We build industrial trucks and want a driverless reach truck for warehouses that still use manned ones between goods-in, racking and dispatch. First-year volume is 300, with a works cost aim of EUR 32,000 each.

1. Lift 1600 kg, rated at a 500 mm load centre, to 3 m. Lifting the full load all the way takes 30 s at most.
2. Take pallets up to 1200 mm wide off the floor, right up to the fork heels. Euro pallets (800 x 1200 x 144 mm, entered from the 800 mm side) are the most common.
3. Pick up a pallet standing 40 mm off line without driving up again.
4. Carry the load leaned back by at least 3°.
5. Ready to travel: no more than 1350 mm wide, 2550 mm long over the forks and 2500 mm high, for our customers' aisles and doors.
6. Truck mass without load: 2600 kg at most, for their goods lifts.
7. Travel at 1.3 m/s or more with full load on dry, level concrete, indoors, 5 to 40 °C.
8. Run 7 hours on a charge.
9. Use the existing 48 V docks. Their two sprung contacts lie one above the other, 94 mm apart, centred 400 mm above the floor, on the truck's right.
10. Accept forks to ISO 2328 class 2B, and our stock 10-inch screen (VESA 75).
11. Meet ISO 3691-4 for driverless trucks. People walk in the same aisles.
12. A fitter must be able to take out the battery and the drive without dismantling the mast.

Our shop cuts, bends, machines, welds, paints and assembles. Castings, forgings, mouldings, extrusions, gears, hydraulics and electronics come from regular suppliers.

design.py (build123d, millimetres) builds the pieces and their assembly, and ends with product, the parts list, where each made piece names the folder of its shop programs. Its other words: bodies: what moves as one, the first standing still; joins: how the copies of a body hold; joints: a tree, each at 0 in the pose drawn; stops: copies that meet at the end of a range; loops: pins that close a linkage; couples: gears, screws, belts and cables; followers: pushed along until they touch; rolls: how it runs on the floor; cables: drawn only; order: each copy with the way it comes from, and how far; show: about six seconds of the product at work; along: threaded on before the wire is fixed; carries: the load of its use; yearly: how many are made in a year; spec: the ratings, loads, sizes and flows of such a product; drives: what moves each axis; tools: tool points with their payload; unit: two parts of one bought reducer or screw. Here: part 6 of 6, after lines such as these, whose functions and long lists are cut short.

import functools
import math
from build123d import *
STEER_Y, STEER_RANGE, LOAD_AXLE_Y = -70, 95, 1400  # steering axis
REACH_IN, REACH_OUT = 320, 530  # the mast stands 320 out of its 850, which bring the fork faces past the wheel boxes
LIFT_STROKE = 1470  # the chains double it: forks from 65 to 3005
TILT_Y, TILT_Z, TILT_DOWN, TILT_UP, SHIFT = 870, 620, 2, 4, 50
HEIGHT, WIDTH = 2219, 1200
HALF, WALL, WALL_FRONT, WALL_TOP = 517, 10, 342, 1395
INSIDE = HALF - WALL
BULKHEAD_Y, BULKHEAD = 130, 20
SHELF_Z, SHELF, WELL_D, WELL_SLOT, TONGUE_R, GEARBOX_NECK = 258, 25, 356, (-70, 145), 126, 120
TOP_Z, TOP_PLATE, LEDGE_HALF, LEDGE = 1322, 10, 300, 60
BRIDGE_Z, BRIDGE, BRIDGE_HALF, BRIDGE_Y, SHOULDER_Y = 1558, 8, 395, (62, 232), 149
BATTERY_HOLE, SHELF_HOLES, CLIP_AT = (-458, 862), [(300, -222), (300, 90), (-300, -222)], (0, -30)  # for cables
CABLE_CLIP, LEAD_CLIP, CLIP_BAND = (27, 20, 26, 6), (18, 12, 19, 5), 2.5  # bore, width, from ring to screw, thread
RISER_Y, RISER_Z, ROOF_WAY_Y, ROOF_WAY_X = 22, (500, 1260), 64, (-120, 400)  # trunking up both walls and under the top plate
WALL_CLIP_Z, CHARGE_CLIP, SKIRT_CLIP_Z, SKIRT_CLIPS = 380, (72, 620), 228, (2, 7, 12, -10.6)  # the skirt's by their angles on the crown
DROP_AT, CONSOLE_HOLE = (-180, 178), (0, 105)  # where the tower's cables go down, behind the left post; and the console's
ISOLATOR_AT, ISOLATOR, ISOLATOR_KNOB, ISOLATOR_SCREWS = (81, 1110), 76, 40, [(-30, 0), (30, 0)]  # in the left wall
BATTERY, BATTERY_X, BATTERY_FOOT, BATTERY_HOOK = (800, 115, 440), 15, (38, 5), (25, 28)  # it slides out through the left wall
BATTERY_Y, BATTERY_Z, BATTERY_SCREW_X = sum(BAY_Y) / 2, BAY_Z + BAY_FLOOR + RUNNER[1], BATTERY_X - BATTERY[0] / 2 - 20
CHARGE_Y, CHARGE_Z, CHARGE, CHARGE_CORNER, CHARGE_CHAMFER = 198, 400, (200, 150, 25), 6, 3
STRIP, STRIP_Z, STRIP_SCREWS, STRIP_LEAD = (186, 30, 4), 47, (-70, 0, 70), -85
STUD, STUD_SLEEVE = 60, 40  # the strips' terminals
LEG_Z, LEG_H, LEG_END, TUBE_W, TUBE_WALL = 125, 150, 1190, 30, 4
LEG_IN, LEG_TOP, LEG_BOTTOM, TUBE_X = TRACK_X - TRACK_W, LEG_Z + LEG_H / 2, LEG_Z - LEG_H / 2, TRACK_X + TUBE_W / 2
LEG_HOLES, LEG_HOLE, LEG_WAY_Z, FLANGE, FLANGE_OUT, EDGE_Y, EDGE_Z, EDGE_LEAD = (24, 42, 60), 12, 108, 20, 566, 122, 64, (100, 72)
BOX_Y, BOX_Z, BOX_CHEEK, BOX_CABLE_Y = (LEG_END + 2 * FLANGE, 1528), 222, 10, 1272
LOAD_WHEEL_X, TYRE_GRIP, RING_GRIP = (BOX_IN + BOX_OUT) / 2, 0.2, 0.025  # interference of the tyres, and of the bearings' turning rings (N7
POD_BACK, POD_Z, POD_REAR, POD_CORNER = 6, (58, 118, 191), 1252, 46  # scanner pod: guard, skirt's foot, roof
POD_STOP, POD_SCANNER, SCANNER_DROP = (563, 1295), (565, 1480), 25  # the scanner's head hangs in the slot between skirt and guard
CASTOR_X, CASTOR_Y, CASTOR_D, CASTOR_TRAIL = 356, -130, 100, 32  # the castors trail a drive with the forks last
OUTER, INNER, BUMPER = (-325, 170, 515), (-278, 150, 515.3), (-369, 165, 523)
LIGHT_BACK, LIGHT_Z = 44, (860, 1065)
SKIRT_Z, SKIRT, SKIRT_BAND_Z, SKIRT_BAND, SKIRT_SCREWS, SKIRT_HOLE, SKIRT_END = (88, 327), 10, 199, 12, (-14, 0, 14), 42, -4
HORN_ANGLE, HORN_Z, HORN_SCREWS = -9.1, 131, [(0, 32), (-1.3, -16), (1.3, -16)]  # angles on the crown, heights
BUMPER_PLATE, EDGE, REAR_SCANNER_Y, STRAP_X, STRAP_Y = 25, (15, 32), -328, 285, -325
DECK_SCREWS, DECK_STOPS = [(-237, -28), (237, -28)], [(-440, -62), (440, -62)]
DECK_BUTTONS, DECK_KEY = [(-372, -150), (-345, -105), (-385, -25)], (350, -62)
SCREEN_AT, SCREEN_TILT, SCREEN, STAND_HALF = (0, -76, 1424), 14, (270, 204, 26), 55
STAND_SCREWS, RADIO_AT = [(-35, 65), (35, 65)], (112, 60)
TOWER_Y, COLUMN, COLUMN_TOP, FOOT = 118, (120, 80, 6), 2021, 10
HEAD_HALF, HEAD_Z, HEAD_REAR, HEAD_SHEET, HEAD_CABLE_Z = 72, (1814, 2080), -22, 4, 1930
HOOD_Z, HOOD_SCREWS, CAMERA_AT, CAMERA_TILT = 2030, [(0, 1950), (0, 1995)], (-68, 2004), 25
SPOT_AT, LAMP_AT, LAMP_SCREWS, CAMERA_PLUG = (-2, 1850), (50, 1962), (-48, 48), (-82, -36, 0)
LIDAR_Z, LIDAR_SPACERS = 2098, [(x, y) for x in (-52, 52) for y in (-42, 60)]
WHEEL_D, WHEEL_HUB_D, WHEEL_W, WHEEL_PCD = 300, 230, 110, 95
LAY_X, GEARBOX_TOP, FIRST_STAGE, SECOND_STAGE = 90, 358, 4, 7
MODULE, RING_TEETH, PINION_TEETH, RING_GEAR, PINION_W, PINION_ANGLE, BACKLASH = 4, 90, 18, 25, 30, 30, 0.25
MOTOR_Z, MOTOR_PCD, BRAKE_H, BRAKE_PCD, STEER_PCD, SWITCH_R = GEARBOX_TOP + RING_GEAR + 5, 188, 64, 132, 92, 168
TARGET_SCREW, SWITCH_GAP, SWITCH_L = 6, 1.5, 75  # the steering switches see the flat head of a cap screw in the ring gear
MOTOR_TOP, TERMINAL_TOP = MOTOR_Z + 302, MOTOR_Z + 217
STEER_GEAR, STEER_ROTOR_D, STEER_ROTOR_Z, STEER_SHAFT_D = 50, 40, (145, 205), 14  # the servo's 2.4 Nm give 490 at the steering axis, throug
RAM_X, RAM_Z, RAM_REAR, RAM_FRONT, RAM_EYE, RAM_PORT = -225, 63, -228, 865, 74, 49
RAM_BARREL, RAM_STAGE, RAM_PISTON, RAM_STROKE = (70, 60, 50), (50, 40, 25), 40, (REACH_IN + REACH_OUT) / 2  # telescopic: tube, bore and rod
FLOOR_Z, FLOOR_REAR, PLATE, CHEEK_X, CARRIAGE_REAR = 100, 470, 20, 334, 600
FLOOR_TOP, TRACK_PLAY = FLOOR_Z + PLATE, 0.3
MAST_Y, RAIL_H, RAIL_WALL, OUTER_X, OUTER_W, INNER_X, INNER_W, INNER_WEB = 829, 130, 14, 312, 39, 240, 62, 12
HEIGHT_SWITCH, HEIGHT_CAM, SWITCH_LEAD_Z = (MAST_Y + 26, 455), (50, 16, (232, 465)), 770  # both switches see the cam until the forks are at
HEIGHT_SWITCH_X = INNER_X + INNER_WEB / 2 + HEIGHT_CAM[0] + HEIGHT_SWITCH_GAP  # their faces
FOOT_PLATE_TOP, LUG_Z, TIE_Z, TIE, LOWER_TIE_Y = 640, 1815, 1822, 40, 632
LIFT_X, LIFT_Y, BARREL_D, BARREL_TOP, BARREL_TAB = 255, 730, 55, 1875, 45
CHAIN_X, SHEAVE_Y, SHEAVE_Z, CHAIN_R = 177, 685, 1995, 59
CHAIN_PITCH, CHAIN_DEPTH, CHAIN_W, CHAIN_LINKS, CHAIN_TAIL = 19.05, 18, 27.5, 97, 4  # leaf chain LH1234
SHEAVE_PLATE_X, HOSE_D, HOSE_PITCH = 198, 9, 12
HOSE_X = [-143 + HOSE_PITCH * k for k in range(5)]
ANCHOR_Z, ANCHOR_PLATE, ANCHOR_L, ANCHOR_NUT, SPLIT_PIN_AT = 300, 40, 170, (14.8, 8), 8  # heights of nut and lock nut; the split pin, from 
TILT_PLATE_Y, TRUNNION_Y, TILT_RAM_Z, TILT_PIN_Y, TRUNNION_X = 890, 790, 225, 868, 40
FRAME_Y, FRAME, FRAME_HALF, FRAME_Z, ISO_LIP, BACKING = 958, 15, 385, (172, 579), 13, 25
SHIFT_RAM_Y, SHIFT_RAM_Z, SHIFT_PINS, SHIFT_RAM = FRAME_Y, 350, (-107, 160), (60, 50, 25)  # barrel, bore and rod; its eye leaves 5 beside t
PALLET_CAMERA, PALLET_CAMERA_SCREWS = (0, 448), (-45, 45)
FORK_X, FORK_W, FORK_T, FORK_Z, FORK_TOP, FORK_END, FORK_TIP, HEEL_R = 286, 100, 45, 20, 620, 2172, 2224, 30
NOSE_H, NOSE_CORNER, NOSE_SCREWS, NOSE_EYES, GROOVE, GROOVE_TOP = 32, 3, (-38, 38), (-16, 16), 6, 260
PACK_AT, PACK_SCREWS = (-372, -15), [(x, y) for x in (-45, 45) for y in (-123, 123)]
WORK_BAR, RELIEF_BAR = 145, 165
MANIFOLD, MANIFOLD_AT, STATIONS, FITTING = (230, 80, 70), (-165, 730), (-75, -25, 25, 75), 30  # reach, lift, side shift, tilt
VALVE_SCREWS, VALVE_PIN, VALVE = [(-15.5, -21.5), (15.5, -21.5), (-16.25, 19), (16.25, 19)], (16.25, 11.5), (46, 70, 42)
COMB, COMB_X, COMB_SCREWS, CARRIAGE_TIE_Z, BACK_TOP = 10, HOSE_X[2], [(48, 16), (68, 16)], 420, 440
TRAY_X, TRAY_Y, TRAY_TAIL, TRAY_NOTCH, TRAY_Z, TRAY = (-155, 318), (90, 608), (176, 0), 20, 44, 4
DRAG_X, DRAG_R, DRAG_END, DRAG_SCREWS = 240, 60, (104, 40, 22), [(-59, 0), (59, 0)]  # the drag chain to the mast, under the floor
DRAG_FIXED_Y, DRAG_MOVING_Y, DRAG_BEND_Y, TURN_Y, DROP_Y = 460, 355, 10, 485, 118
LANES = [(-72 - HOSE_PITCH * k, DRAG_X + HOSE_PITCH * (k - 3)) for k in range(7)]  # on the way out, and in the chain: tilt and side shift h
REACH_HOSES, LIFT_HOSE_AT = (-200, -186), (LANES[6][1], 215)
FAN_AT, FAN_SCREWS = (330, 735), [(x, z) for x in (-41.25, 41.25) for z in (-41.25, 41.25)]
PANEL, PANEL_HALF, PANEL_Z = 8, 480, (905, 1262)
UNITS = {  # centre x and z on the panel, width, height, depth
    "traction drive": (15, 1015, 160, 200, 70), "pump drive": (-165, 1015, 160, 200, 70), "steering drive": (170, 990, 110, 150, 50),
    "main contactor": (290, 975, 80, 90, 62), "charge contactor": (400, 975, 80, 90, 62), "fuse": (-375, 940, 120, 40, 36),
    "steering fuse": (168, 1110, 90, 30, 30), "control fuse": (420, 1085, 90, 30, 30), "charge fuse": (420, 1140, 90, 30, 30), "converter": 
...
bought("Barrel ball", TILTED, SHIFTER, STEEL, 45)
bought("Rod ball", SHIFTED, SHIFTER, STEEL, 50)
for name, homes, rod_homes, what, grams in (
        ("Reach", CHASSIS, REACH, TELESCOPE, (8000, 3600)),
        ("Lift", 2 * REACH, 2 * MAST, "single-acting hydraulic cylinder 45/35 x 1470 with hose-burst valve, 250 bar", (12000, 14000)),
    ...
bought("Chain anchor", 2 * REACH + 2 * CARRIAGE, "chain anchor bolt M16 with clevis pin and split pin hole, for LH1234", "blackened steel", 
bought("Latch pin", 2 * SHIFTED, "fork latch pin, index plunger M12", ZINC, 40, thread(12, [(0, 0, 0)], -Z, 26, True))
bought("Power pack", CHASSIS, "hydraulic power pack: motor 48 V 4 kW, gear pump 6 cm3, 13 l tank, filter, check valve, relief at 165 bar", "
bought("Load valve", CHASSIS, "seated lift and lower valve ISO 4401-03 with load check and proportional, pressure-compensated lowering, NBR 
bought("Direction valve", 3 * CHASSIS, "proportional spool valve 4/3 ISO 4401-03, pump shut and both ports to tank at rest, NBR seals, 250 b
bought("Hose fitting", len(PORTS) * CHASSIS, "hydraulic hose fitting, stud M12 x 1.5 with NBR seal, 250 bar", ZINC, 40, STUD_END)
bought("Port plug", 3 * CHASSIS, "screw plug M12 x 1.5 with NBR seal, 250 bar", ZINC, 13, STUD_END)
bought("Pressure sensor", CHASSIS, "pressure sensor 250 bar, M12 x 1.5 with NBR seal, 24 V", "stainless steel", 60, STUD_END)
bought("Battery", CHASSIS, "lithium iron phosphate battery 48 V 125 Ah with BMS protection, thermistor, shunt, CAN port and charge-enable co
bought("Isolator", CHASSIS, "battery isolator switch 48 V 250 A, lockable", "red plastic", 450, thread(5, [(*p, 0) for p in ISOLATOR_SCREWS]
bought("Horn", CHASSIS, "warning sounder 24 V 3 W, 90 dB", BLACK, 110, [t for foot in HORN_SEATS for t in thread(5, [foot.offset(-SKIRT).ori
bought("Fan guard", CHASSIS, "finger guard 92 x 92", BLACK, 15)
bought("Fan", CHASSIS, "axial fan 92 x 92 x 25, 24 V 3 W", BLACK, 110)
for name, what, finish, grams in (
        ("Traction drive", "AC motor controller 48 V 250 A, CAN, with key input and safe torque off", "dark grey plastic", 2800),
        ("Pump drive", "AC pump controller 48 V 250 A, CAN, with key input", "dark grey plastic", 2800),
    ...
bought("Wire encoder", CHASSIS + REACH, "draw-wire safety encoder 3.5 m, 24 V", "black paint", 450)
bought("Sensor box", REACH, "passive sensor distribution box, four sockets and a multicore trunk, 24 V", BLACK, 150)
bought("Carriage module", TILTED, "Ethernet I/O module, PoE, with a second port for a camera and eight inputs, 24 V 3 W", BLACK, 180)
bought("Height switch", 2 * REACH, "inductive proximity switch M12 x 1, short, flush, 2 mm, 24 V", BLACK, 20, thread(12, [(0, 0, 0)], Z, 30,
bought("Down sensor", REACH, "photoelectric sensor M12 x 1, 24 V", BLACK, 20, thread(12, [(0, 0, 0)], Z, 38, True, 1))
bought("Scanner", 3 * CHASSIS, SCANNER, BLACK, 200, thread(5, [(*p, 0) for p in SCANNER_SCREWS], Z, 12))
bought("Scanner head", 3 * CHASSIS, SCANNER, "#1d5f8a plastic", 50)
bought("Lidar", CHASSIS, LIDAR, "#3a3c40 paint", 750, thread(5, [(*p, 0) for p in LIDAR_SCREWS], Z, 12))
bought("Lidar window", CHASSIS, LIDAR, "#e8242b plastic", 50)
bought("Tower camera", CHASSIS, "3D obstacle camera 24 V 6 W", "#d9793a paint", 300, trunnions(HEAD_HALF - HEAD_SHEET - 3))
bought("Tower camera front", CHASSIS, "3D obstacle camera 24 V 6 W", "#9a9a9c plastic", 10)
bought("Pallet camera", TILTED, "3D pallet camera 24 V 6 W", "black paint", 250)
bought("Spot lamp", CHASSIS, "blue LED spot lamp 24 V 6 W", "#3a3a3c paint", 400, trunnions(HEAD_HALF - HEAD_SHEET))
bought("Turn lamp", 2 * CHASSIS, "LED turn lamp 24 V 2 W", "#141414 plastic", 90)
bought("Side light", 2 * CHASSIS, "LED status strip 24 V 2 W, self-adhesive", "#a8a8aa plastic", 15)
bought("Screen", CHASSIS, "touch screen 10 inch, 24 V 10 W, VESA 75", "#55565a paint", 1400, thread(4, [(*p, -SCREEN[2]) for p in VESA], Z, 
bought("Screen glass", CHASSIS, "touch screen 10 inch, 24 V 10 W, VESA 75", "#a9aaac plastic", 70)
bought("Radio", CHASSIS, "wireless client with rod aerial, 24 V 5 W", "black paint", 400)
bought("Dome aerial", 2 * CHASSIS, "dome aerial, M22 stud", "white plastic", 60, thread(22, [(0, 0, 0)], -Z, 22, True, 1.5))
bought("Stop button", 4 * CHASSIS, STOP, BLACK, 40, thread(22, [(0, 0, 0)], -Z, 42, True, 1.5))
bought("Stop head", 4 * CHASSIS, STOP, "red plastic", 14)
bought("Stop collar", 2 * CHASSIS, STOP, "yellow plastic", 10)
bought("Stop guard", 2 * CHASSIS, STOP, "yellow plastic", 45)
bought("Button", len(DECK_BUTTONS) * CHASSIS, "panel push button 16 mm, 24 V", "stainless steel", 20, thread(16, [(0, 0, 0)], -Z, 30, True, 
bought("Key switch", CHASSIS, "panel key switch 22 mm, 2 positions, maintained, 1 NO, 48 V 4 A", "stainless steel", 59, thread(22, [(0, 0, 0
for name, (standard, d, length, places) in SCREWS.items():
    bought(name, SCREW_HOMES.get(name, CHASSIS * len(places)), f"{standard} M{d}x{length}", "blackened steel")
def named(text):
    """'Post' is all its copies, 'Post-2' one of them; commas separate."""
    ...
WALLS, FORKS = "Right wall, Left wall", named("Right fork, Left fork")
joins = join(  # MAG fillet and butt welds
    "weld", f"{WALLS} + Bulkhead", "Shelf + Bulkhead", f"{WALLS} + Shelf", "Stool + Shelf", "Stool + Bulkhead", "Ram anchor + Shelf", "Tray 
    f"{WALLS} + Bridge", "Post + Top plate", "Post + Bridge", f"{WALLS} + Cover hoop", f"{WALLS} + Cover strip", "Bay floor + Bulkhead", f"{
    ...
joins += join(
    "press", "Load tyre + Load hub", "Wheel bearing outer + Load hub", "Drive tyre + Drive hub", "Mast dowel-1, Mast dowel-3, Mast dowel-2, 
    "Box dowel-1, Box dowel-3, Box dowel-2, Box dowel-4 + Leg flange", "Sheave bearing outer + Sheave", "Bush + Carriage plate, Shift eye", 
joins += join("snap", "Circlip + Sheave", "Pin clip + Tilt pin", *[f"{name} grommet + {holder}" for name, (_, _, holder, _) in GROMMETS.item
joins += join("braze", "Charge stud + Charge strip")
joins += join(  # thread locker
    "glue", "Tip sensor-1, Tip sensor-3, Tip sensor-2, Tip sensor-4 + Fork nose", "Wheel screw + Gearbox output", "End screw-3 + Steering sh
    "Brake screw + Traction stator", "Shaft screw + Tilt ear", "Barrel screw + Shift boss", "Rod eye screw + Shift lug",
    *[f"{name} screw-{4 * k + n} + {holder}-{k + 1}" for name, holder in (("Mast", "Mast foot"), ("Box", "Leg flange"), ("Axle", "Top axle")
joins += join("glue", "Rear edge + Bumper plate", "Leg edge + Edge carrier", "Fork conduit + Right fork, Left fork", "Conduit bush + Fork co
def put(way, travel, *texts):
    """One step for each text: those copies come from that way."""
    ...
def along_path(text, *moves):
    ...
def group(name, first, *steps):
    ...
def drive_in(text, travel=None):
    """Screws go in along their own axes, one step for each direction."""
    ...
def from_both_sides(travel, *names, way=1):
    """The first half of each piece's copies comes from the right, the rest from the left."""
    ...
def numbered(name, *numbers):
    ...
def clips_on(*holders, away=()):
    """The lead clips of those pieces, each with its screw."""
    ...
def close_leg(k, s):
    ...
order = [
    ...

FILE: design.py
    *group("lidar", "Lidar plate", put(Z, 20, "Lidar, Lidar window"), drive_in("Lidar screw")),
    *group("hood", "Camera hood", put(-Y, 30, "Hood visor"), put(-Z, 130, "Tower camera, Tower camera front"), drive_in("Tower camera screw")),
    *group("sensor head", "Head bracket", put(Z, 20, "Head roof", "Head grommet"), put(Z, 20, "Lidar spacer", "@lidar"), drive_in("Lidar plate screw"), put(Z, 20, "Guard post"), drive_in("Post screw"),
           put(Z, 20, "Lidar guard"), drive_in("Guard screw")),

    *group("chassis", "Bulkhead", put(-Y, 30, "Shelf"), put(Z, 30, "Stool"), put(-Z, 30, "Ram anchor"), put(-Z, 60, "Tray"), put(Y, 30, "Bay floor"), put(Z, 30, "Battery hook", "Top plate"), put(-Z, 30, "@leg 1", "@leg 2"),
           put(X, 30, "Right wall"), put(-X, 30, "Left wall"), put(Z, 30, "Post", "Bridge"), put(-Y, 30, "Cover hoop", "Cover strip")),
    {"put": ["@chassis"]}, *put(Z, 35, "Leg grommet", "Top grommet", "Shelf grommet"), *put(Y, 30, "Battery grommet"),
    *[step for text in ("Roof trunking", numbered("Trunking screw", 7, 8, 9)) for step in along_path(text, -Z * 32, -Y * 500)],
    *put(Z, 20, "Drag chain end-1"), *put(CLIP.z_dir, 20, "Cable clip"), *put(X, 10, "Hatch"), *drive_in("Drag screw-1, Drag screw-2, Clip screw, Hatch screw"),
    *from_both_sides(15, "Edge grommet"), *clips_on("Right wall", "Left wall", "Bulkhead", away=[-Y * 500]),
    *put(-Z, 280, "Castor mount-1, Castor fork-1, Castor wheel-1", "Castor mount-2, Castor fork-2, Castor wheel-2"), *drive_in("Castor screw"),
    *put(-Z, 80, "Wire encoder-1"), *drive_in("Encoder screw-1, Encoder screw-2"),
    *put(Y, 220, *copies["Ballast plate"]), *drive_in("Ballast screw"), *put(Z, 20, "Battery runner", "Runner sleeve"), *drive_in("Runner screw"),
    *put(Y, 120, "Bay panel"), *drive_in("Bay screw"), *put(-X, 1000, "Battery"), *drive_in("Battery screw"), *put(-X, 20, "Battery door"), *drive_in("Door screw"),
    *put(Y, 220, "Fan guard"), *drive_in("Fan guard screw"),
    *put(Y, 1500, "@reach carriage"), *put(X, 120, "Ram pin-1"), *put(-X, 20, "End plate-1"), *drive_in("End screw-1"), *close_leg(1, 1), *close_leg(2, -1),
    *put(-Y, 450, "@manifold"), *drive_in("Manifold screw"), *put(-Y, 450, "Power pack"), *drive_in("Pack screw", 620), *put(-Y, 450, "Fan"), *drive_in("Fan screw"),
    *along_path("@panel", -Y * 200, Z * 460), *drive_in("Panel screw"), *along_path("@drive", Z * 3, -Y * 600), *drive_in("Drive plate screw", 80),
    *along_path("Isolator", X * 36, -Y * 500), *drive_in("Isolator screw"), *clips_on("Shelf"),
    *[step for k, s in enumerate(SIDES) for text, out in ((f"Wall trunking-{k + 1}", 10), (numbered("Trunking screw", *range(3 * k + 1, 3 * k + 4)), 32)) for step in along_path(text, -X * s * out, -Z * 100, -Y * 500)],
    *along_path("@outer mast", Y * 10, Z * 400), *put(Y, 260, "Mast shim"), *from_both_sides(45, "Mast washer"), *drive_in("Mast screw"), *from_both_sides(45, "Mast dowel"),
    *[step for k, s in enumerate(SIDES, 1) for text in (f"Lift barrel-{k}, Lift rod-{k}", f"Barrel tab screw-{k}") for step in along_path(text, Z * 28, -X * s * 60, Y * 400)], *put(Z, 2100, "@inner mast"),
    *drive_in("Axle stop screw"), *put(Z, 170, "@top roller 1", "@top roller 2"), *drive_in("Axle screw"), *from_both_sides(20, "Rail band"), *drive_in("Rail band screw"),
    *put(-Y, 150, "Barrel keeper"), *drive_in("Barrel keeper screw"), *put(Z, 20, "Head cap"), *drive_in("Rod screw, Cap screw"),
    *put(Z, 30, "@tower"), *drive_in("Tower screw"), *put(-Z, 30, "Tower grommet"), *put(-Y, 60, "@sensor head"), *drive_in("Head screw"), *put(-Y, 20, "Column grommet"),
    *put(-Y, 60, "@hood"), *drive_in("Hood screw"), *along_path("Hood nut-1, Hood nut-2", -X * 15, -Z * 250), *along_path("Hood nut-3, Hood nut-4", X * 15, -Z * 250),
    *put(-Y, 70, "Spot lamp"), *drive_in("Spot screw"), *from_both_sides(20, "Turn lamp"), *drive_in("Lamp screw"),
    *[step for k, place in enumerate(SLOPE) for step in put(place.z_dir, 40, f"Dome aerial-{k + 1}") + put(-place.z_dir, 30, f"Panel nut-{k + 5}")],
    *put(X, 30, "Charge block"), *drive_in("Charge block screw"), *put(X, 70, "@charge strip 1", "@charge strip 2"), *drive_in("Charge strip screw"),
    *put(-X, 30, "Stud nut-1, Stud nut-2", "Cable lug", "Stud nut-3, Stud nut-4"),
    *put(-Y, 420, "@skirt"), *drive_in("Skirt screw, Skirt end screw"), *put(-Y, 400, "@cover"), *put(Z, 120, "@deck"),
    *[step for sleeve, out in zip(named("Cover sleeve, Deck sleeve, Band sleeve"), [*COVER_SCREWS, DECK, DECK, *BAND_SCREWS]) for step in put(out.z_dir, 10, sleeve)], *drive_in("Cover screw, Band screw, Deck screw"),
    *along_path("Radio", Z * 5, -Y * 200), *drive_in("Radio screw"), *along_path("@screen", Z * 10, -Y * 200), *drive_in("Stand screw"),
]

# ================================================================ cables, hoses and chains
# Rails
#   48 V, 185 A rated, 280 A peak: battery -> isolator -> fuse 200 A -> main contactor -> traction and pump drives; 35 mm2, return on the drives' B- studs
#   48 V, 40 A peak: main contactor -> fuse 50 A -> steering drive; 6 mm2
#   48 V, 60 A: charging strips -> charge contactor -> fuse 80 A -> fuse 200 A -> isolator -> battery; 16 mm2
#   48 V, 9 A: control fuse 20 A (from the battery) or wake fuse 20 A (from the strips, so the dock revives a flat pack) -> supply diode -> converter and key switch; 2.5 mm2
#   48 V, 2 A: key switch -> the converter's enable input and the three drives' key inputs; 1.5 mm2
#   48 V, 5 A for half a second: control fuse -> precharge relay -> 10 ohm -> the drives' capacitors; the main contactor closes once they stand at 90 %; 2.5 mm2
#   24 V, 16 A: converter -> computer, safety controller, network switch, valve board, fan; two cores of 1.5 mm2
#   24 V, 0.85 A a coil, fused at 8 A: valve board -> both contacts of the valve relay -> the valves' coils; two cores of 1.5 mm2
# Loads and inputs; each thin cable holds both supply cores and the signals
#   traction motor, 150 A peak: traction drive, three cores of 35 mm2; its brake (1.7 A) and encoder: the same drive, a cable each; all hang 600 free about the steering axis
#   pump motor, 130 A peak: pump drive, three cores of 35 mm2
#   steering motor, 40 A peak, and its encoder: steering drive, one hybrid cable
#   four valves (reach, lift, side shift, tilt), two coils of 0.85 A each, one at a time: valve board, on CAN
#   the battery's BMS: charge, current and temperature to the computer, on CAN; its charge-enable contact to the safety controller, which opens the charge contactor
#   four stop buttons, three safety edges, three scanners: safety controller, two channels each; its outputs hold the contactors, the precharge and valve relays
#     and the drives' safe torque off, so a stop cuts the drives, lets the brake close and shuts every valve, the lowering one too
#   speed and direction (motor encoder), steering angle (its encoder and three switches), reach and lift (wire encoders, height switches, down sensor):
#     safety controller, which picks the scanners' fields and sounds the horn; those on the mast come through the sensor box, each on cores of its own
#   lidar, tower camera, radio, carriage module: network switch; screen, buttons, lamps, aerials, pressure sensor: computer
#   pallet camera (Ethernet), tip sensors, position sensors of tilt and side shift: carriage module, on one PoE cable through the drag chain and over the hose pulley
RED, RUBBER, ORANGE = "red rubber", "black rubber", "orange rubber"
POWER_D, LEAD_D, PANEL_Y = 11.5, 5, BULKHEAD_Y - PANEL
cables = []


def cable(d, finish, *way):
    """A way of corners (x, y, z) or (x, y, z, radius), which are rounded; a name says on which body the next ones lie."""
    body, corners, through = "chassis", [], []
    for item in way:
        if isinstance(item, str):
            body = item
        else:
            corners.append((body, Vector(*tuple(item)[:3]), (*item, 3.5 * d)[3]))
    legs = [b[1] - a[1] for a, b in zip(corners, corners[1:])]
    rooms = [leg.length / (1 if k in (0, len(legs) - 1) else 2) for k, leg in enumerate(legs)]
    for k, (body, point, radius) in enumerate(corners):
        before, after = max(k - 1, 0), min(k, len(legs) - 1)
        reach = min(radius * math.tan(math.radians(legs[before].get_angle(legs[after])) / 2), rooms[before], rooms[after])
        for leg, sign in ((legs[before].normalized(), -1), (legs[after].normalized(), 1)):
            place = point + leg * sign * reach
            if not through or (place - Vector(through[-1][1])).length > 1:
                through.append([body, [round(v, 1) for v in place], [round(v, 3) for v in leg]])
    cables.append({"d": d, "finish": finish, "through": through})


def stud(name, k, count=2):
    x, z, _, height, depth = UNITS[name]
    return x + (k - (count - 1) / 2) * 26, PANEL_Y - depth, z + 20 - height / 2


def socket(name, k, row=0):
    """The k-th socket from the middle of a unit's front, in rows from below."""
    x, z, _, height, depth = UNITS[name]
    studded = name.endswith(("drive", "contactor"))
    return x + 11 * k, PANEL_Y - depth + 8 * studded, z - height / 2 + (45 if studded else 14) + 14 * row


def board_plug(k):
    return BOARD_AT[0] + BOARD_PLUGS[k][0], PANEL_Y - BOARD_POST - BOARD[2], BOARD_AT[1] + BOARD_PLUGS[k][1]


def out_to(point, y):
    """From a terminal straight out to a wiring plane."""
    return point, (point[0], y, point[2])


def link(d, finish, a, b, y):
    cable(d, finish, *out_to(a, y), *out_to(b, y)[::-1])


CLIP_PLACES = [(0, 0), *circle_of(11.5, 6)]  # of the leads in a clip; and in trunking, from its middle and from its base
WAY_PLACES, ROOF_Z = [(aside, deep) for aside in (0, -7, 7, -14, 14) for deep in (19, 13, 7)], TOP_Z - TOP_PLATE


def clipped(holder, number, place=(0, 0), way=1):
    """Before and behind one of that piece's lead clips."""
    return [(LEAD_CLIPS[holder][number] * Pos(place[0], -s * way * 28, LEAD_CLIP[0] / 2 + CLIP_BAND + place[1])).position for s in SIDES]


def along_roof(k, end):
    """From the right through the roof's trunking, and down to a socket."""
    aside, deep = WAY_PLACES[k]
    return *[(x, ROOF_WAY_Y + aside, ROOF_Z - deep) for x in (ROOF_WAY_X[1] + 30, ROOF_WAY_X[0] - 25)], (end[0], 10, ROOF_Z - deep), *out_to(end, 10)[::-1]


def up_wall(s, k, end, z=RISER_Z[0] - 30):
    """From that height up a wall's trunking to a socket; the first three places are reached between its lips."""
    aside, deep = WAY_PLACES[k]
    rise = [(s * (INSIDE - deep), RISER_Y + aside, height) for height in (z, ROOF_Z - deep)]
    return (*rise, *along_roof(k, end)) if s > 0 else (*rise, (end[0], 10, ROOF_Z - deep), *out_to(end, 10)[::-1])


def wall_clip(s, k):
    return clipped("Right wall" if s > 0 else "Left wall", 0, CLIP_PLACES[k], -s)


# supply
MINUS, PLUS, LIVE, STRIPS = stud("traction drive", 0, 5), stud("traction drive", 4, 5), stud("main contactor", 1), stud("charge contactor", 1)
SWITCH_IN, SWITCH_OUT = ((55 - INSIDE, ISOLATOR_AT[0], ISOLATOR_AT[1] - s * 13) for s in SIDES)


def from_battery(aside, height, across_hole):
    """From its plug down behind the door, to the bulkhead's hole."""
    (x, z), y = moved([across_hole], BATTERY_HOLE)[0], BATTERY_Y + aside
    return (BATTERY_X - BATTERY[0] / 2 - 25, y, BATTERY_Z + height), (x, y, BATTERY_Z + height), (x, y, z), (x, ISOLATOR_AT[0], z)


cable(POWER_D, RED, *from_battery(15, 315, (-6, 14)), (-464, 60, 980), (-410, SWITCH_IN[1], 1025), (-410, *SWITCH_IN[1:]), SWITCH_IN)
cable(POWER_D, RED, SWITCH_OUT, (stud("fuse", 0)[0], *SWITCH_OUT[1:]), (stud("fuse", 0)[0], 0, SWITCH_OUT[2]), *out_to(stud("fuse", 0), 0)[::-1])
cable(POWER_D, RUBBER, *from_battery(-3, 265, (10, -6)), (-448, -55, stud("pump drive", 0, 5)[2]), *out_to(stud("pump drive", 0, 5), -55)[::-1])
for k, (finish, across_hole, end) in enumerate((("#6a3d9a rubber", (-16, -4), socket("computer", -8, 2)), ("yellow rubber", (-8, -16), socket("safety controller", -1, 3))), 1):
    way = from_battery(8 - 9 * k, 300, across_hole)
    x, _, z = way[-1]
    cable(LEAD_D, finish, *way, (x + 8, RISER_Y, z), *up_wall(-1, k, end, z))
BUS = clipped("Bulkhead", 2)[0], clipped("Bulkhead", 3)[1]
cable(POWER_D, RED, *out_to(stud("fuse", 1), 40), (-280, 40, BUS[0].Z + 12), BUS[0] - X * 60, BUS[1] + X * 60, (LIVE[0], 10, BUS[1].Z - 12), *out_to(LIVE, 10)[::-1])
link(POWER_D, RED, stud("main contactor", 0), PLUS, 12)
for k, finish, y in ((4, RED, 14), (0, RUBBER, -20)):
    link(POWER_D, finish, stud("traction drive", k, 5), stud("pump drive", k, 5), y)
link(6, RED, PLUS, stud("steering fuse", 0), 28)
link(6, RED, stud("steering fuse", 1), stud("steering drive", 0, 3), 44)
link(6, RUBBER, MINUS, stud("steering drive", 2, 3), -32)
link(8, RED, stud("charge contactor", 0), stud("charge fuse", 1), 30)
link(8, RED, stud("charge fuse", 0), LIVE, -4)
for s, finish, end, y in ((1, RED, STRIPS, 20), (-1, RUBBER, MINUS, -44)):
    x, z, (low, high) = HALF + CHARGE[2] - STUD_SLEEVE - 7.8, CHARGE_Z + s * STRIP_Z, clipped("Right wall", 1, (s * 4.5, 0), -1)
    cable(8, finish, (x, CHARGE_Y + STRIP_LEAD - 8, z), (x, low.Y, z), low, high, (462, high.Y, 760), (462, y, 860), *out_to(end, y)[::-1])
for a, b, y in ((LIVE, stud("control fuse", 0), 42), (stud("control fuse", 1), stud("supply diode", 2, 3), 62), (STRIPS, stud("wake fuse", 1), 40), (stud("wake fuse", 0), stud("supply diode", 0, 3), 54),
                (stud("supply diode", 1, 3), socket("converter", 5), 46), (stud("control fuse", 1), socket("precharge relay", 1, 2), 50),
                (socket("precharge relay", 1), stud("precharge resistor", 1), 56), (stud("precharge resistor", 0), stud("main contactor", 0), 36)):
    link(4, RED, a, b, y)
link(4, RUBBER, MINUS, socket("converter", 4), 24)
for s, end in zip(SIDES, (stud("supply diode", 1, 3), socket("converter", 5, 1))):
    lug = DECK.from_local_coords((DECK_KEY[0] + s * 5, DECK_KEY[1], -42))
    cable(3, RED, lug, (lug.X, lug.Y + 4, end[2]), *out_to(end, 0)[::-1])
KEY_LINE = [socket("converter", 5, 1), *[socket(f"{name} drive", -2, 2) for name in ("steering", "traction", "pump")]]
for a, b in zip(KEY_LINE, KEY_LINE[1:]):
    link(3, RED, a, b, 38)
for k, end in enumerate((socket("computer", 8), socket("safety controller", 4), socket("network switch", 2), board_plug(0), (FAN_AT[0], BULKHEAD_Y - 23, FAN_AT[1]))):
    link(LEAD_D, RUBBER, socket("converter", k - 4), end, 26 - 6 * k)

# motors, valves and the bus
def through_clip(start, across_clip):
    """Up from the panel and through the clip; from there it hangs free."""
    x, z = across_clip
    return *out_to(start, 10), (start[0], 10, start[2] + 60), CLIP.from_local_coords((x, -60, 16 + z)), CLIP.from_local_coords((x, 58 - z, 16 + z)), "steered gearbox"


for k, core in enumerate(circle_of(13.4, 3, 210)[::2] + circle_of(13.4, 3, 210)[1:2], 1):
    x = 16 * (k - 2)
    cable(POWER_D, ORANGE, *through_clip(stud("traction drive", k, 5), core), (x, STEER_Y - 105, MOTOR_TOP), (x, STEER_Y - 105, TERMINAL_TOP))
    phase, y = stud("pump drive", k, 5), PACK_AT[1] + 40 - 20 * k
    cable(POWER_D, ORANGE, *out_to(phase, y), (PACK_AT[0], y, phase[2]), (PACK_AT[0], y, SHELF_Z + SHELF + 590))
for start, core, (x, y, top) in zip((socket("traction drive", 2, 1), socket("traction drive", -1, 1), socket("safety controller", 4, 3)), circle_of(21, 3, 30), ((50, -20, 0), (0, -20, 36), (-20, 0, 36))):
    cable(LEAD_D, RUBBER, *through_clip(start, core), (x, STEER_Y + y, MOTOR_TOP + BRAKE_H + top + 30), (x, STEER_Y + y, MOTOR_TOP + BRAKE_H + top))
SENSOR_END = (MANIFOLD_PLACE * seat(*SENSOR_PORT) * Pos(0, 0, 45)).position
cable(4, RUBBER, SENSOR_END, (SENSOR_END.X, SENSOR_END.Y, 860), (SENSOR_END.X, -36, 880), *out_to(socket("computer", -3), -36)[::-1])
cable(9, ORANGE, *out_to(stud("steering drive", 1, 3), PINION_AT[1]), (*PINION_AT, DRIVE_TOP + 275))
cable(LEAD_D, RUBBER, (PINION_AT[0] + 20, PINION_AT[1], DRIVE_TOP + 275), (PINION_AT[0] + 20, PINION_AT[1], 770), (440, RISER_Y, 770), *up_wall(1, 1, socket("safety controller", 3, 3), 770))
for k, valve in enumerate(VALVES):
    plug, box = board_plug(k + 3), (valve * Pos(0, 12, VALVE[2] + 16)).position
    cable(LEAD_D, RUBBER, *out_to(plug, 80), (plug[0], 80, 905 + 6 * k), (box.X, box.Y, 890), box)
link(LEAD_D, RUBBER, board_plug(2), socket("valve relay", -1), 36)
for a, b in ((socket("computer", 7), socket("steering drive", -2)), (socket("steering drive", -1), socket("traction drive", 5)), (socket("traction drive", -5), socket("pump drive", 5)),
             (socket("pump drive", -5), board_plug(1)), (socket("computer", -8), socket("network switch", 1)), (socket("safety controller", -4), socket("network switch", 0))):
    link(LEAD_D, "#6a3d9a rubber", a, b, 28)
for k, name in enumerate(("main contactor", "charge contactor", "traction drive", "steering drive", "valve relay", "precharge relay")):
    link(4, "yellow rubber", socket("safety controller", 3 - k), socket(name, 1, 1), -2 - 5 * k)

# tower: through the bulkhead, up behind the left post, under the bridge and up the column
CAMERA_LEAD = (TOWER_CAMERA * Pos(*CAMERA_PLUG)).position
HEAD_WAYS = [
    [(0, 36, HEAD_CABLE_Z + 8), (0, 36, 2052), (0, 0, 2052), (0, 0, LIDAR_Z)],
    [(-7, 28, HEAD_CABLE_Z), (-7, 28, HOOD_Z + 8), (-7, -40, HOOD_Z + 8), (-106, -60, HOOD_Z + 8), (-106, CAMERA_LEAD.Y, CAMERA_LEAD.Z), CAMERA_LEAD],
    [(0, 48, HEAD_CABLE_Z - 8), (0, 48, SPOT_AT[1]), (0, SPOT_AT[0] + 20, SPOT_AT[1])],
    *[[(s * 7, LAMP_AT[0] - 6, HEAD_CABLE_Z - s * 3), (s * 38, LAMP_AT[0] - 6, LAMP_AT[1]), (s * HEAD_HALF, LAMP_AT[0] - 6, LAMP_AT[1])] for s in SIDES]]

RISERS = [socket("network switch", -2, 5), socket("network switch", -1, 5), *[socket("computer", k, 1) for k in range(-8, -3)]]
for k, (start, (dx, dy)) in enumerate(zip(RISERS, [(0, 0), *circle_of(14, 6)])):
    x, y, under = DROP_AT[0] + dx, DROP_AT[1] + dy, BRIDGE_Z - BRIDGE - 12 - dx
    way = [*out_to(start, 22), (x, 22, 1279 - dy), (x, y, 1279 - dy), (x, y, under)]
    if k < len(HEAD_WAYS):
        first = HEAD_WAYS[k][0]
        cable(LEAD_D, RUBBER, *way, (-60, y, under), (first[0], TOWER_Y + dy, under), (first[0], TOWER_Y + dy, first[2]), *HEAD_WAYS[k])
    else:
        stem = SLOPE[k - len(HEAD_WAYS)].offset(-19)
        down = Vector(math.copysign(1, stem.origin.X), 0, -1).normalized()
        cable(3, RUBBER, *way, stem.origin - down * (stem.origin.Z - under) / down.Z, stem.origin - down * 11)

# console and cover
cable(6, RUBBER, (-6, 105, 1250), (-6, 105, 1352), (-80, 50, 1390), SCREEN_FACE.from_local_coords((-80, -20, -70)), SCREEN_FACE.from_local_coords((-80, -20, -SCREEN[2])))
cable(LEAD_D, RUBBER, *out_to(socket("network switch", 0, 5), 16), (8, 16, 1275), (8, 100, 1275), (8, 100, 1355), (45, 72, 1355), (RADIO_AT[0] - 35, 72, 1355))
for k, point in enumerate(DECK_STOPS + DECK_BUTTONS):
    deep, end = (42, socket("safety controller", k, 4)) if point in DECK_STOPS else (30, socket("computer", k - 2, 1))
    top = DECK.from_local_coords((*point, -deep))
    way = [(top.X, ROOF_WAY_Y, end[2]), *along_roof(14, end)] if top.X > 0 else out_to(end, -30 - 5 * k)[::-1]
    cable(4, RUBBER, top, (top.X, top.Y + 4, end[2]), *way)
for k, s in enumerate(SIDES, 3):
    hole = flank(s, LIGHT_BACK + 3, LIGHT_Z[0] + 20).origin
    cable(3, RUBBER, hole, (s * 470, hole.Y, hole.Z), (s * 466, RISER_Y, hole.Z + 20), *up_wall(s, 0, socket("computer", -8, k), hole.Z + 20))

# legs, skirt and steering switches: all that lies near the gears is clipped, and runs up the walls in trunking
for s in SIDES:
    for k, (d, y) in enumerate(zip((6, LEAD_D, 3), LEG_HOLES)):  # scanner, stop button, safety edge
        x, z, notch = s * TUBE_X, LEG_WAY_Z + 8 * k - 4, (y + LEG_HOLES[1]) / 2
        ends = ([(x, y, z), (x, BOX_CABLE_Y, z), (s * 551, BOX_CABLE_Y, z), (s * 556, 1380, 145), (s * 556, POD_SCANNER[1] - 30, 145)],
                [(x, y, z), (x, BOX_CABLE_Y, z), (s * 540, BOX_CABLE_Y, z), (s * POD_STOP[0], POD_STOP[1], z), (s * POD_STOP[0], POD_STOP[1], POD_Z[2] - 38)],
                [(x, y, EDGE_LEAD[1]), (x, *EDGE_LEAD), (s * (INSIDE + 10), *EDGE_LEAD), (s * (INSIDE + 10), EDGE_Y, EDGE_LEAD[1])])
        cable(d, RUBBER, *ends[k][::-1], (x, y, LEG_TOP + 15), (x, notch, SHELF_Z - 10), (x, notch, SHELF_Z + SHELF + 15), *wall_clip(s, k), *up_wall(s, 3 + k, socket("safety controller", s * (k + 1), 2)))


def from_skirt(s, k, aside, end):
    """Up through the shelf and round its edge to a wall's trunking."""
    x, y, place = s * (SHELF_HOLES[0][0] + aside), SHELF_HOLES[0][1], CLIP_PLACES[k]
    return ((x, y, SHELF_Z + SHELF + 40), *clipped("Shelf", int(s < 0), place, -s), (s * (474 + aside), -120, SHELF_Z + SHELF + 12), (s * (474 + aside), 5, SHELF_Z + SHELF + 24),
            *wall_clip(s, k), *up_wall(s, 3 + k, socket("safety controller", end, 1)))


HORN_LEAD = crown(HORN_ANGLE, OUTER[0] + SKIRT_BAND + SKIRT + 15, HORN_Z + 39).origin
cable(6, RUBBER, (-15, REAR_SCANNER_Y + 30, 110), (-15, -278, 110), (-15, -290, SKIRT_CLIP_Z), *[p for k in range(3) for p in clipped("Skirt", k)], (296, SHELF_HOLES[0][1], SKIRT_CLIP_Z), *from_skirt(1, 3, -4, -1))
cable(4, RUBBER, (304, -332, 59.5), (304, SHELF_HOLES[0][1], 59.5), *from_skirt(1, 4, 4, -2))  # rear edge
cable(4, RUBBER, HORN_LEAD, (HORN_LEAD.X, HORN_LEAD.Y, SKIRT_CLIP_Z - 20), *clipped("Skirt", 3, (0, -5), -1), (-300, -260, SKIRT_CLIP_Z), (*SHELF_HOLES[2], SKIRT_CLIP_Z), *from_skirt(-1, 3, 0, -3))
SWITCH_WAYS = (clipped("Drive plate", 2, CLIP_PLACES[1]), [(-150, 85, DRIVE_TOP + 25), *clipped("Drive plate", 0, way=-1), (240, 100, DRIVE_TOP + 24), *clipped("Bulkhead", 0, CLIP_PLACES[1], -1)],
               [*clipped("Drive plate", 1), (205, -95, DRIVE_TOP + 12), *clipped("Drive plate", 2, CLIP_PLACES[4])])
for k, (at_switch, way) in enumerate(zip(SWITCHES, SWITCH_WAYS)):
    cable(4, RUBBER, (*at_switch, SWITCH_Z + SWITCH_L), (*at_switch, SLEW_Z + 110), *way, *up_wall(1, 8 + k, socket("safety controller", k, 1), RISER_Z[0] - 40))
cable(LEAD_D, RUBBER, (REACH_ENCODER[0] + 33, 98, 220), (*SHELF_HOLES[1], 220), (*SHELF_HOLES[1], DRIVE_TOP + 10), *clipped("Bulkhead", 0, CLIP_PLACES[4], -1),
      *up_wall(1, 11, socket("safety controller", 2, 3), RISER_Z[0] - 40))
cable(4, RUBBER, (STRAP_X, STRAP_Y, SKIRT_Z[0] - BUMPER_PLATE), (STRAP_X, STRAP_Y, 2))  # earthing strap

# draw wires
cable(1, STEEL, (REACH_ENCODER[0], REACH_ENCODER[1] + 23, 193), "reach carriage", (REACH_ENCODER[0], CARRIAGE_REAR, 193))
cable(1, STEEL, "reach carriage", (*LIFT_ENCODER, FLOOR_TOP + 72), "fork carriage", (*LIFT_ENCODER, ANCHOR_Z))


def over_sheave(x):
    return ["inner mast", *[(x, SHEAVE_Y - s * CHAIN_R, SHEAVE_Z + CHAIN_R, CHAIN_R) for s in SIDES], "fork carriage"]


for s in SIDES:  # leaf chains LH1234, 75 kN each; their links
    cable(CHAIN_DEPTH, "#47484c steel", "reach carriage", (s * CHAIN_X, *CHAIN_ENDS[0]), *over_sheave(s * CHAIN_X), (s * CHAIN_X, *CHAIN_ENDS[1]))

# hoses, 250 bar: pump to manifold and back, reach cylinder
*REACH_TIPS, LIFT_TIP, SHIFT_A, SHIFT_B, TILT_A, TILT_B, PUMP_TIP, TANK_TIP = (tuple((MANIFOLD_PLACE * seat(*port) * Pos(0, 0, FITTING)).position) for port in PORTS)
TANK_TOP = SHELF_Z + SHELF + 330
cable(12, RUBBER, PUMP_TIP, (*PUMP_TIP[:2], 850), (-410, 105, 850), (-410, 105, TANK_TOP + 22), (-410, PACK_AT[1] + 65, TANK_TOP + 22))
cable(12, RUBBER, TANK_TIP, (-355, *TANK_TIP[1:]), (-355, 75, TANK_TOP + 35), (-355, 75, TANK_TOP))


def down_from(tip, x):
    """From a fitting to the notch in the drive plate and the shelf."""
    return tip, (*tip[:2], tip[2] - 50), (x, DROP_Y, DRIVE_TOP + 35)


for tip, x, y in zip(REACH_TIPS, REACH_HOSES, (35, 80)):
    cable(HOSE_D, RUBBER, *down_from(tip, x), (x, DROP_Y, 225), (RAM_X, y, 160), (RAM_X, y, RAM_Z + RAM_PORT))

DRAG_Z = [end.position.Z + DRAG_END[2] / 2 for end in DRAG_ENDS]


def drag_bend(x):
    return *[(x, DRAG_BEND_Y - DRAG_R, z, DRAG_R) for z in DRAG_Z], "reach carriage"


def drag_chain(lane):
    """Down to the tray, out along it, round into the chain's fixed end and through the chain."""
    out, x = LANES[lane]
    turn, z = 40 + HOSE_PITCH * lane, TRAY_Z + TRAY + 7
    return (out, DROP_Y, z), (out, TURN_Y + turn, z, turn), (x, TURN_Y + turn, DRAG_Z[0], turn), *drag_bend(x)


def from_panel(start, lane):
    """Down through a clip beside the manifold."""
    high, low = clipped("Bulkhead", 1, (HOSE_D * (4.5 - lane), 0), -1)
    return *out_to(start, -40), (high.X, -10, 900), high + Z * 60, low - Z * 60, (LANES[lane][0], DROP_Y, DRIVE_TOP + 50), *drag_chain(lane)


for s in SIDES:  # the chain's side bands; their links
    x = DRAG_X + s * (DRAG_END[0] / 2 - 4)
    cable(8, BLACK, (x, DRAG_FIXED_Y - DRAG_END[1] / 2, DRAG_Z[0]), *drag_bend(x), (x, DRAG_MOVING_Y - DRAG_END[1] / 2, DRAG_Z[1]))

# lift hose, and the pipe that joins the two cylinders; both enter ahead of the hose-burst valves in their feet
LIFT_PORT_Y, UP_Y = LIFT_Y - BARREL_D / 2, CARRIAGE_REAR - 8
cable(12, RUBBER, *down_from(LIFT_TIP, LANES[6][0]), *drag_chain(6), (LANES[6][1], 500, DRAG_Z[1]), *[(LIFT_HOSE_AT[0], y, LIFT_HOSE_AT[1]) for y in (570, 640)],
      *[(LIFT_X, y, LIFT_HOSE_AT[1]) for y in (680, LIFT_PORT_Y)])
cable(12, STEEL, "reach carriage", *[(s * LIFT_X, y, 170) for s in SIDES for y in (LIFT_PORT_Y, 642)[::s]])


# tilt and side shift hoses and the carriage's cable: up behind the mast and over the pulley
def up_mast(lane):
    """Through the window in the carriage's back; from there three combs hold it plumb, 20 clear of the battery bay."""
    x, z = LANES[lane][1], 250 + HOSE_PITCH * lane
    return (x, UP_Y, DRAG_Z[1]), (x, UP_Y, z), (140, UP_Y, z), (40, RISE_Y, z), (HOSE_X[lane], RISE_Y, z), *over_sheave(HOSE_X[lane])


WINDOW_Z, BOX_FRONT = 407, TILT_FACE + 9
HOSE_ENDS = [*[[(x, FALL_Y, TILT_RAM_Z + dz), "tilt barrel", (-36, FALL_Y, TILT_RAM_Z + dz)] for x, dz in zip(HOSE_X, (-12, 12))],
             *[[(x, FALL_Y, WINDOW_Z), (x, 805, WINDOW_Z), "tilt frame", (port, 872, WINDOW_Z), (port, SHIFT_RAM_Y, WINDOW_Z + 4), (port, SHIFT_RAM_Y, SHIFT_RAM_Z + SHIFT_RAM[0] / 2)] for x, port in zip(HOSE_X[2:], (-65, 67))]]
for lane, (tip, end) in enumerate(zip((TILT_A, TILT_B, SHIFT_A, SHIFT_B), HOSE_ENDS)):
    cable(HOSE_D, RUBBER, *down_from(tip, LANES[lane][0]), *drag_chain(lane), *up_mast(lane), *end)
cable(HOSE_D, "#3f8a35 rubber", *from_panel(socket("network switch", 1, 5), 4), *up_mast(4),
      (HOSE_X[4], FALL_Y, WINDOW_Z), (HOSE_X[4], 805, WINDOW_Z), "tilt frame", (15, 865, WINDOW_Z), (15, BOX_FRONT, WINDOW_Z + 10), (15, BOX_FRONT, FORK_BOX[1] + 23))
TRUNK = (MAST_BOX[0] - 20, LOWER_TIE_Y - 16, MAST_BOX[1] - 23)
cable(HOSE_D, "yellow rubber", *from_panel(socket("safety controller", 1, 3), 5), (LANES[5][1], UP_Y, DRAG_Z[1]), (LANES[5][1], UP_Y, 300),
      (TRUNK[0], UP_Y, 400), (TRUNK[0], UP_Y, BACK_TOP + 15), (*TRUNK[:2], TRUNK[2] - 25), TRUNK)

# sensors on the mast and the carriage
MAST_SOCKETS = [(MAST_BOX[0] + dx, LOWER_TIE_Y - 16, MAST_BOX[1] + 23) for dx in (12, -12, 24)]
for s, start in zip(SIDES, MAST_SOCKETS):
    x, (y, z) = s * (OUTER_X + 37), HEIGHT_SWITCH
    cable(LEAD_D, "#55565a rubber", "reach carriage", start, (*start[:2], 650), (start[0] + s * 8, 645, 700), (s * 290, 645, SWITCH_LEAD_Z), (x, 700, SWITCH_LEAD_Z), (x, y, SWITCH_LEAD_Z), (x, y, z),
          (s * (HEIGHT_SWITCH_X + 30), y, z))
cable(4, RUBBER, "reach carriage", MAST_SOCKETS[2], (*MAST_SOCKETS[2][:2], 645), (MAST_SOCKETS[2][0], 645, 645), (292, 650, 645), (292, *DOWN_SENSOR), (OUTER_X, *DOWN_SENSOR))
cable(4, RUBBER, "reach carriage", (MAST_BOX[0], LOWER_TIE_Y - 16, MAST_BOX[1] - 23), (MAST_BOX[0], LOWER_TIE_Y - 16, 455), (MAST_BOX[0], 652, 455), (MAST_BOX[0], 652, FLOOR_TOP + 2.2),
      (LIFT_ENCODER[0], 690, FLOOR_TOP + 2.2), (LIFT_ENCODER[0], LIFT_ENCODER[1] - 23, FLOOR_TOP + 2.2))
cable(LEAD_D, RUBBER, "tilt frame", (-15, BOX_FRONT, FORK_BOX[1] + 23), (-15, BOX_FRONT, PALLET_CAMERA[1] - 17))
cable(4, RUBBER, "tilt frame", (-33, 930, FORK_BOX[1] - 12), (-65, 930, FORK_BOX[1] - 12), (-65, SHIFT_RAM_Y, FORK_BOX[1] - 12), (-65, SHIFT_RAM_Y, SHIFT_RAM_Z - SHIFT_RAM[0] / 2))
cable(4, RUBBER, "tilt frame", (0, BOX_FRONT, FORK_BOX[1] + 23), (0, BOX_FRONT, WINDOW_Z - 8), (0, 868, WINDOW_Z - 8), "tilt barrel", (0, 868, 284), (0, 815, 284), (0, 815, TILT_RAM_Z + 38))
for s in SIDES:
    for k, eye in enumerate(NOSE_EYES):
        x, y, z = s * (CONDUIT_X + 2.6 * k - 1.3), FRAME_Y + FORK_T / 2, NOSE_Z - GROOVE
        behind, high, low = 924 + 4 * k, FORK_BOX[1] + 12, GROOVE_TOP - 8 - 3 * k
        cable(2.5, RUBBER, "tilt frame", (s * 33, behind, high), "forks", (s * 270, behind, high, 28), (s * 270, behind, low, 28), (s * 160, behind, low, 20), (s * 160, y, low, 20), (x, y, low),
              (x, y, z, LEAD_WAY_R), (x, FORK_END + 4, z), (s * FORK_X + eye, FORK_END + 4, z), (s * FORK_X + eye, FORK_END + 13, z))


def hinge(name, on, moves, at, axis, **more):
    return {"name": name, "type": "hinge", "on": on, "moves": moves, "at": list(at), "axis": list(axis), **more}


def slide(name, on, moves, at, axis, low, high, **more):
    return {"name": name, "type": "slide", "on": on, "moves": moves, "at": list(at), "axis": list(axis), "range": [low, high], **more}


def ram_drive(joint, name, bore, rod_d, speed, times=1):
    """Rated at the pressure that the pump's motor keeps up, peak at the relief valve's."""
    force = lambda bar: round(times * bar / 10 * math.pi / 4 * (bore ** 2 - rod_d ** 2), -2)
    return {"joint": joint, "by": [f"{name} barrel-1", f"{name} rod-1"], "rated": force(WORK_BAR), "peak": force(RELIEF_BAR), "speed": speed,
            "brake": True}  # seated valves hold it, not a brake


def flow(start, end):
    """Through the manifold, from just inside one mouth to just inside another."""
    inlet, outlet = ([round(v, 1) for v in (MANIFOLD_PLACE * Pos(Vector(mouth) - out * 2)).position] for mouth, out in (start, end))
    return {"of": "oil", "bar": RELIEF_BAR, "in": inlet, "out": outlet, "bore": 5}


joints = [
    hinge("steering", "chassis", "steered gearbox", (0, STEER_Y, SLEW_Z + 20), Z, range=[-STEER_RANGE, STEER_RANGE]),
    hinge("traction", "steered gearbox", "drive wheel", (0, STEER_Y, WHEEL_D / 2), -X),
    hinge("lay shaft", "steered gearbox", "lay shaft", (LAY_X, STEER_Y, 300), Z),
    hinge("motor rotor", "steered gearbox", "motor rotor", (0, STEER_Y, 500), Z),
    hinge("steering pinion", "chassis", "steering pinion", (*PINION_AT, DRIVE_TOP), Z),
    hinge("steering rotor", "chassis", "steering rotor", (*PINION_AT, DRIVE_TOP + sum(STEER_ROTOR_Z) / 2), Z),
    slide("reach", "chassis", "reach carriage", (0, MAST_Y, LEG_Z), Y, -REACH_IN, REACH_OUT),
    slide("reach stage", "chassis", "reach stage", (RAM_X, 500, RAM_Z), Y, -REACH_IN, RAM_STROKE - REACH_IN),
    slide("lift", "reach carriage", "inner mast", (0, MAST_Y, 1000), Z, 0, LIFT_STROKE),
    slide("chain lift", "inner mast", "fork carriage", (0, MAST_Y, ANCHOR_Z), Z, 0, LIFT_STROKE),
    hinge("tilt", "fork carriage", "tilt frame", (0, TILT_Y, TILT_Z), X, range=[-TILT_DOWN, TILT_UP], after={"lift": 150}),
    hinge("trunnion", "fork carriage", "tilt barrel", (0, TRUNNION_Y, TILT_RAM_Z), X, range=[-3, 3]),
    slide("tilt ram", "tilt barrel", "tilt rod", (0, TILT_PIN_Y, TILT_RAM_Z), Y, -TILT_STROKE[0], TILT_STROKE[1]),
    slide("side shift", "tilt frame", "forks", (0, TILT_Y, TILT_Z), X, -SHIFT, SHIFT),
    hinge("hose pulley", "inner mast", "hose pulley", (sum(PULLEY_X) / 2, *SHEAVE), X)]
for s, hand in zip(SIDES, ("right", "left")):
    joints += [hinge(f"{hand} load wheel", "chassis", f"{hand} load wheel", (s * LOAD_WHEEL_X, *AXLE), -X),
               hinge(f"{hand} castor swivel", "chassis", f"{hand} castor fork", (s * CASTOR_X, CASTOR_Y, SHELF_Z - 80), Z),
               hinge(f"{hand} castor wheel", f"{hand} castor fork", f"{hand} castor wheel", (s * CASTOR_X, CASTOR_Y + CASTOR_TRAIL, CASTOR_D / 2), -X),
               hinge(f"{hand} sheave", "inner mast", f"{hand} sheave", (s * CHAIN_X, *SHEAVE), X)]
for name, (roller, places, home) in ROLLERS.items():
    joints += [hinge(f"{name.lower()} roller {k}", home, f"{name.lower()} roller {k}", (place * level(sum(roller_seat(roller)[:2]) / 2)).position, X) for k, place in enumerate(places, 1)]

product = {
    "name": "Driverless reach truck, 1600 kg, 3 m lift",
    "yearly": 300,

    "pieces": pieces,
    "bodies": bodies,
    "joins": joins,
    "joints": joints,
    "loops": [{"between": ["tilt rod", "tilt frame"], "at": [0, TILT_PIN_Y, TILT_RAM_Z], "axis": [1, 0, 0]}],
    "couples": [
        {"follows": "steering pinion", "drive": "steering", "ratio": -RING_TEETH / PINION_TEETH, "between": ["Pinion-1", "Ring gear-1"]},
        {"follows": "steering rotor", "drive": "steering pinion", "ratio": STEER_GEAR, "between": ["Steering rotor-1", "Steering shaft-1"], "unit": True},
        {"follows": "lay shaft", "drive": "traction", "ratio": SECOND_STAGE, "between": ["Gearbox lay shaft-1", "Gearbox output-1"], "unit": True},
        {"follows": "motor rotor", "drive": "lay shaft", "ratio": -FIRST_STAGE, "between": ["Gearbox input-1", "Gearbox lay shaft-1"], "unit": True},
        {"follows": "chain lift", "drive": "lift", "ratio": 1, "cable": True}],  # by the leaf chains, which also turn the sheaves, as the hoses turn their pulley
    "followers": [{"joint": "reach stage", "between": ["Reach stage-1", "Reach rod-1"], "toward": 1}],  # the oil drives it out first, as far as the rod lets it
    "stops": [{"joint": joint, "at": end, "between": [f"{name} rod-1", f"{name} {tube}-1"]} for joint, name, tube, ends in (
        ("reach", "Reach", "stage", (-REACH_IN, REACH_OUT)), ("lift", "Lift", "barrel", (0, LIFT_STROKE)), ("side shift", "Shift", "barrel", (-SHIFT, SHIFT))) for end in ends],
    "drives": [
        {"joint": "traction", "by": ["Traction stator-1", "Traction rotor-1"], "rated": 310, "peak": 600, "speed": 573, "brake": True},
        {"joint": "steering", "by": ["Steering motor-1", "Steering rotor-1"], "rated": 300, "peak": 600, "speed": 45},
        ram_drive("reach", "Reach", *RAM_STAGE[1:], 100),
        ram_drive("lift", "Lift", 45, 0, 60, 2),
        ram_drive("tilt", "Tilt", 63, 0, 1, (TILT_Z - TILT_RAM_Z) / 1000),
        ram_drive("side shift", "Shift", *SHIFT_RAM[1:], 30)],
    "tools": [{"on": FORKS[0], "at": [0, FRAME_Y + FORK_T + 500, FORK_Z + FORK_T], "payload_kg": 1600}],
    "carries": [{"on": FORKS, "newtons": 15700}],
    "rolls": {"along": [0, 1, 0], "driven_by": "traction",
              "wheels": [["traction", "Drive tyre-1"], ["right load wheel", "Load tyre-1"], ["left load wheel", "Load tyre-2"], ["right castor wheel", "Castor wheel-1"], ["left castor wheel", "Castor wheel-2"]]},
    "cables": cables,
    "order": order,
    "show": [{"move": {"traction": 200, "reach": -REACH_IN}, "seconds": 1}, {"move": {"reach": REACH_OUT}, "seconds": 0.9}, {"move": {"lift": 200}, "seconds": 0.4}, {"move": {"tilt": TILT_UP}, "seconds": 0.3},
             {"move": {"reach": -REACH_IN}, "seconds": 0.8}, {"move": {"lift": LIFT_STROKE}, "seconds": 1.2}, {"move": {"side shift": SHIFT}, "seconds": 0.4}, {"move": {"side shift": 0}, "seconds": 0.3},
             {"move": {"lift": 200}, "seconds": 1}, {"move": {"steering": STEER_RANGE}, "seconds": 0.7}],
    "spec": {"size": [WIDTH, None, HEIGHT], "grams": 2200000,
             "volts": 48, "run_hours": 7, "mates": [["Screen-1", "VESA 75"]],
             "flows": [flow(PUMP_PORT, (valve_port(STATIONS[1], "P"), Z)), flow((valve_port(STATIONS[1], "A"), Z), PORTS[2]), flow((valve_port(STATIONS[1], "T"), Z), TANK_PORT)],  # to, from and back from the lift's valve
             "loads": [{"on": "Backrest hoop-1", "newtons": 1000, "way": [0, -1, 0]}, {"in": "Manifold-1", "bar": RELIEF_BAR}]},
}
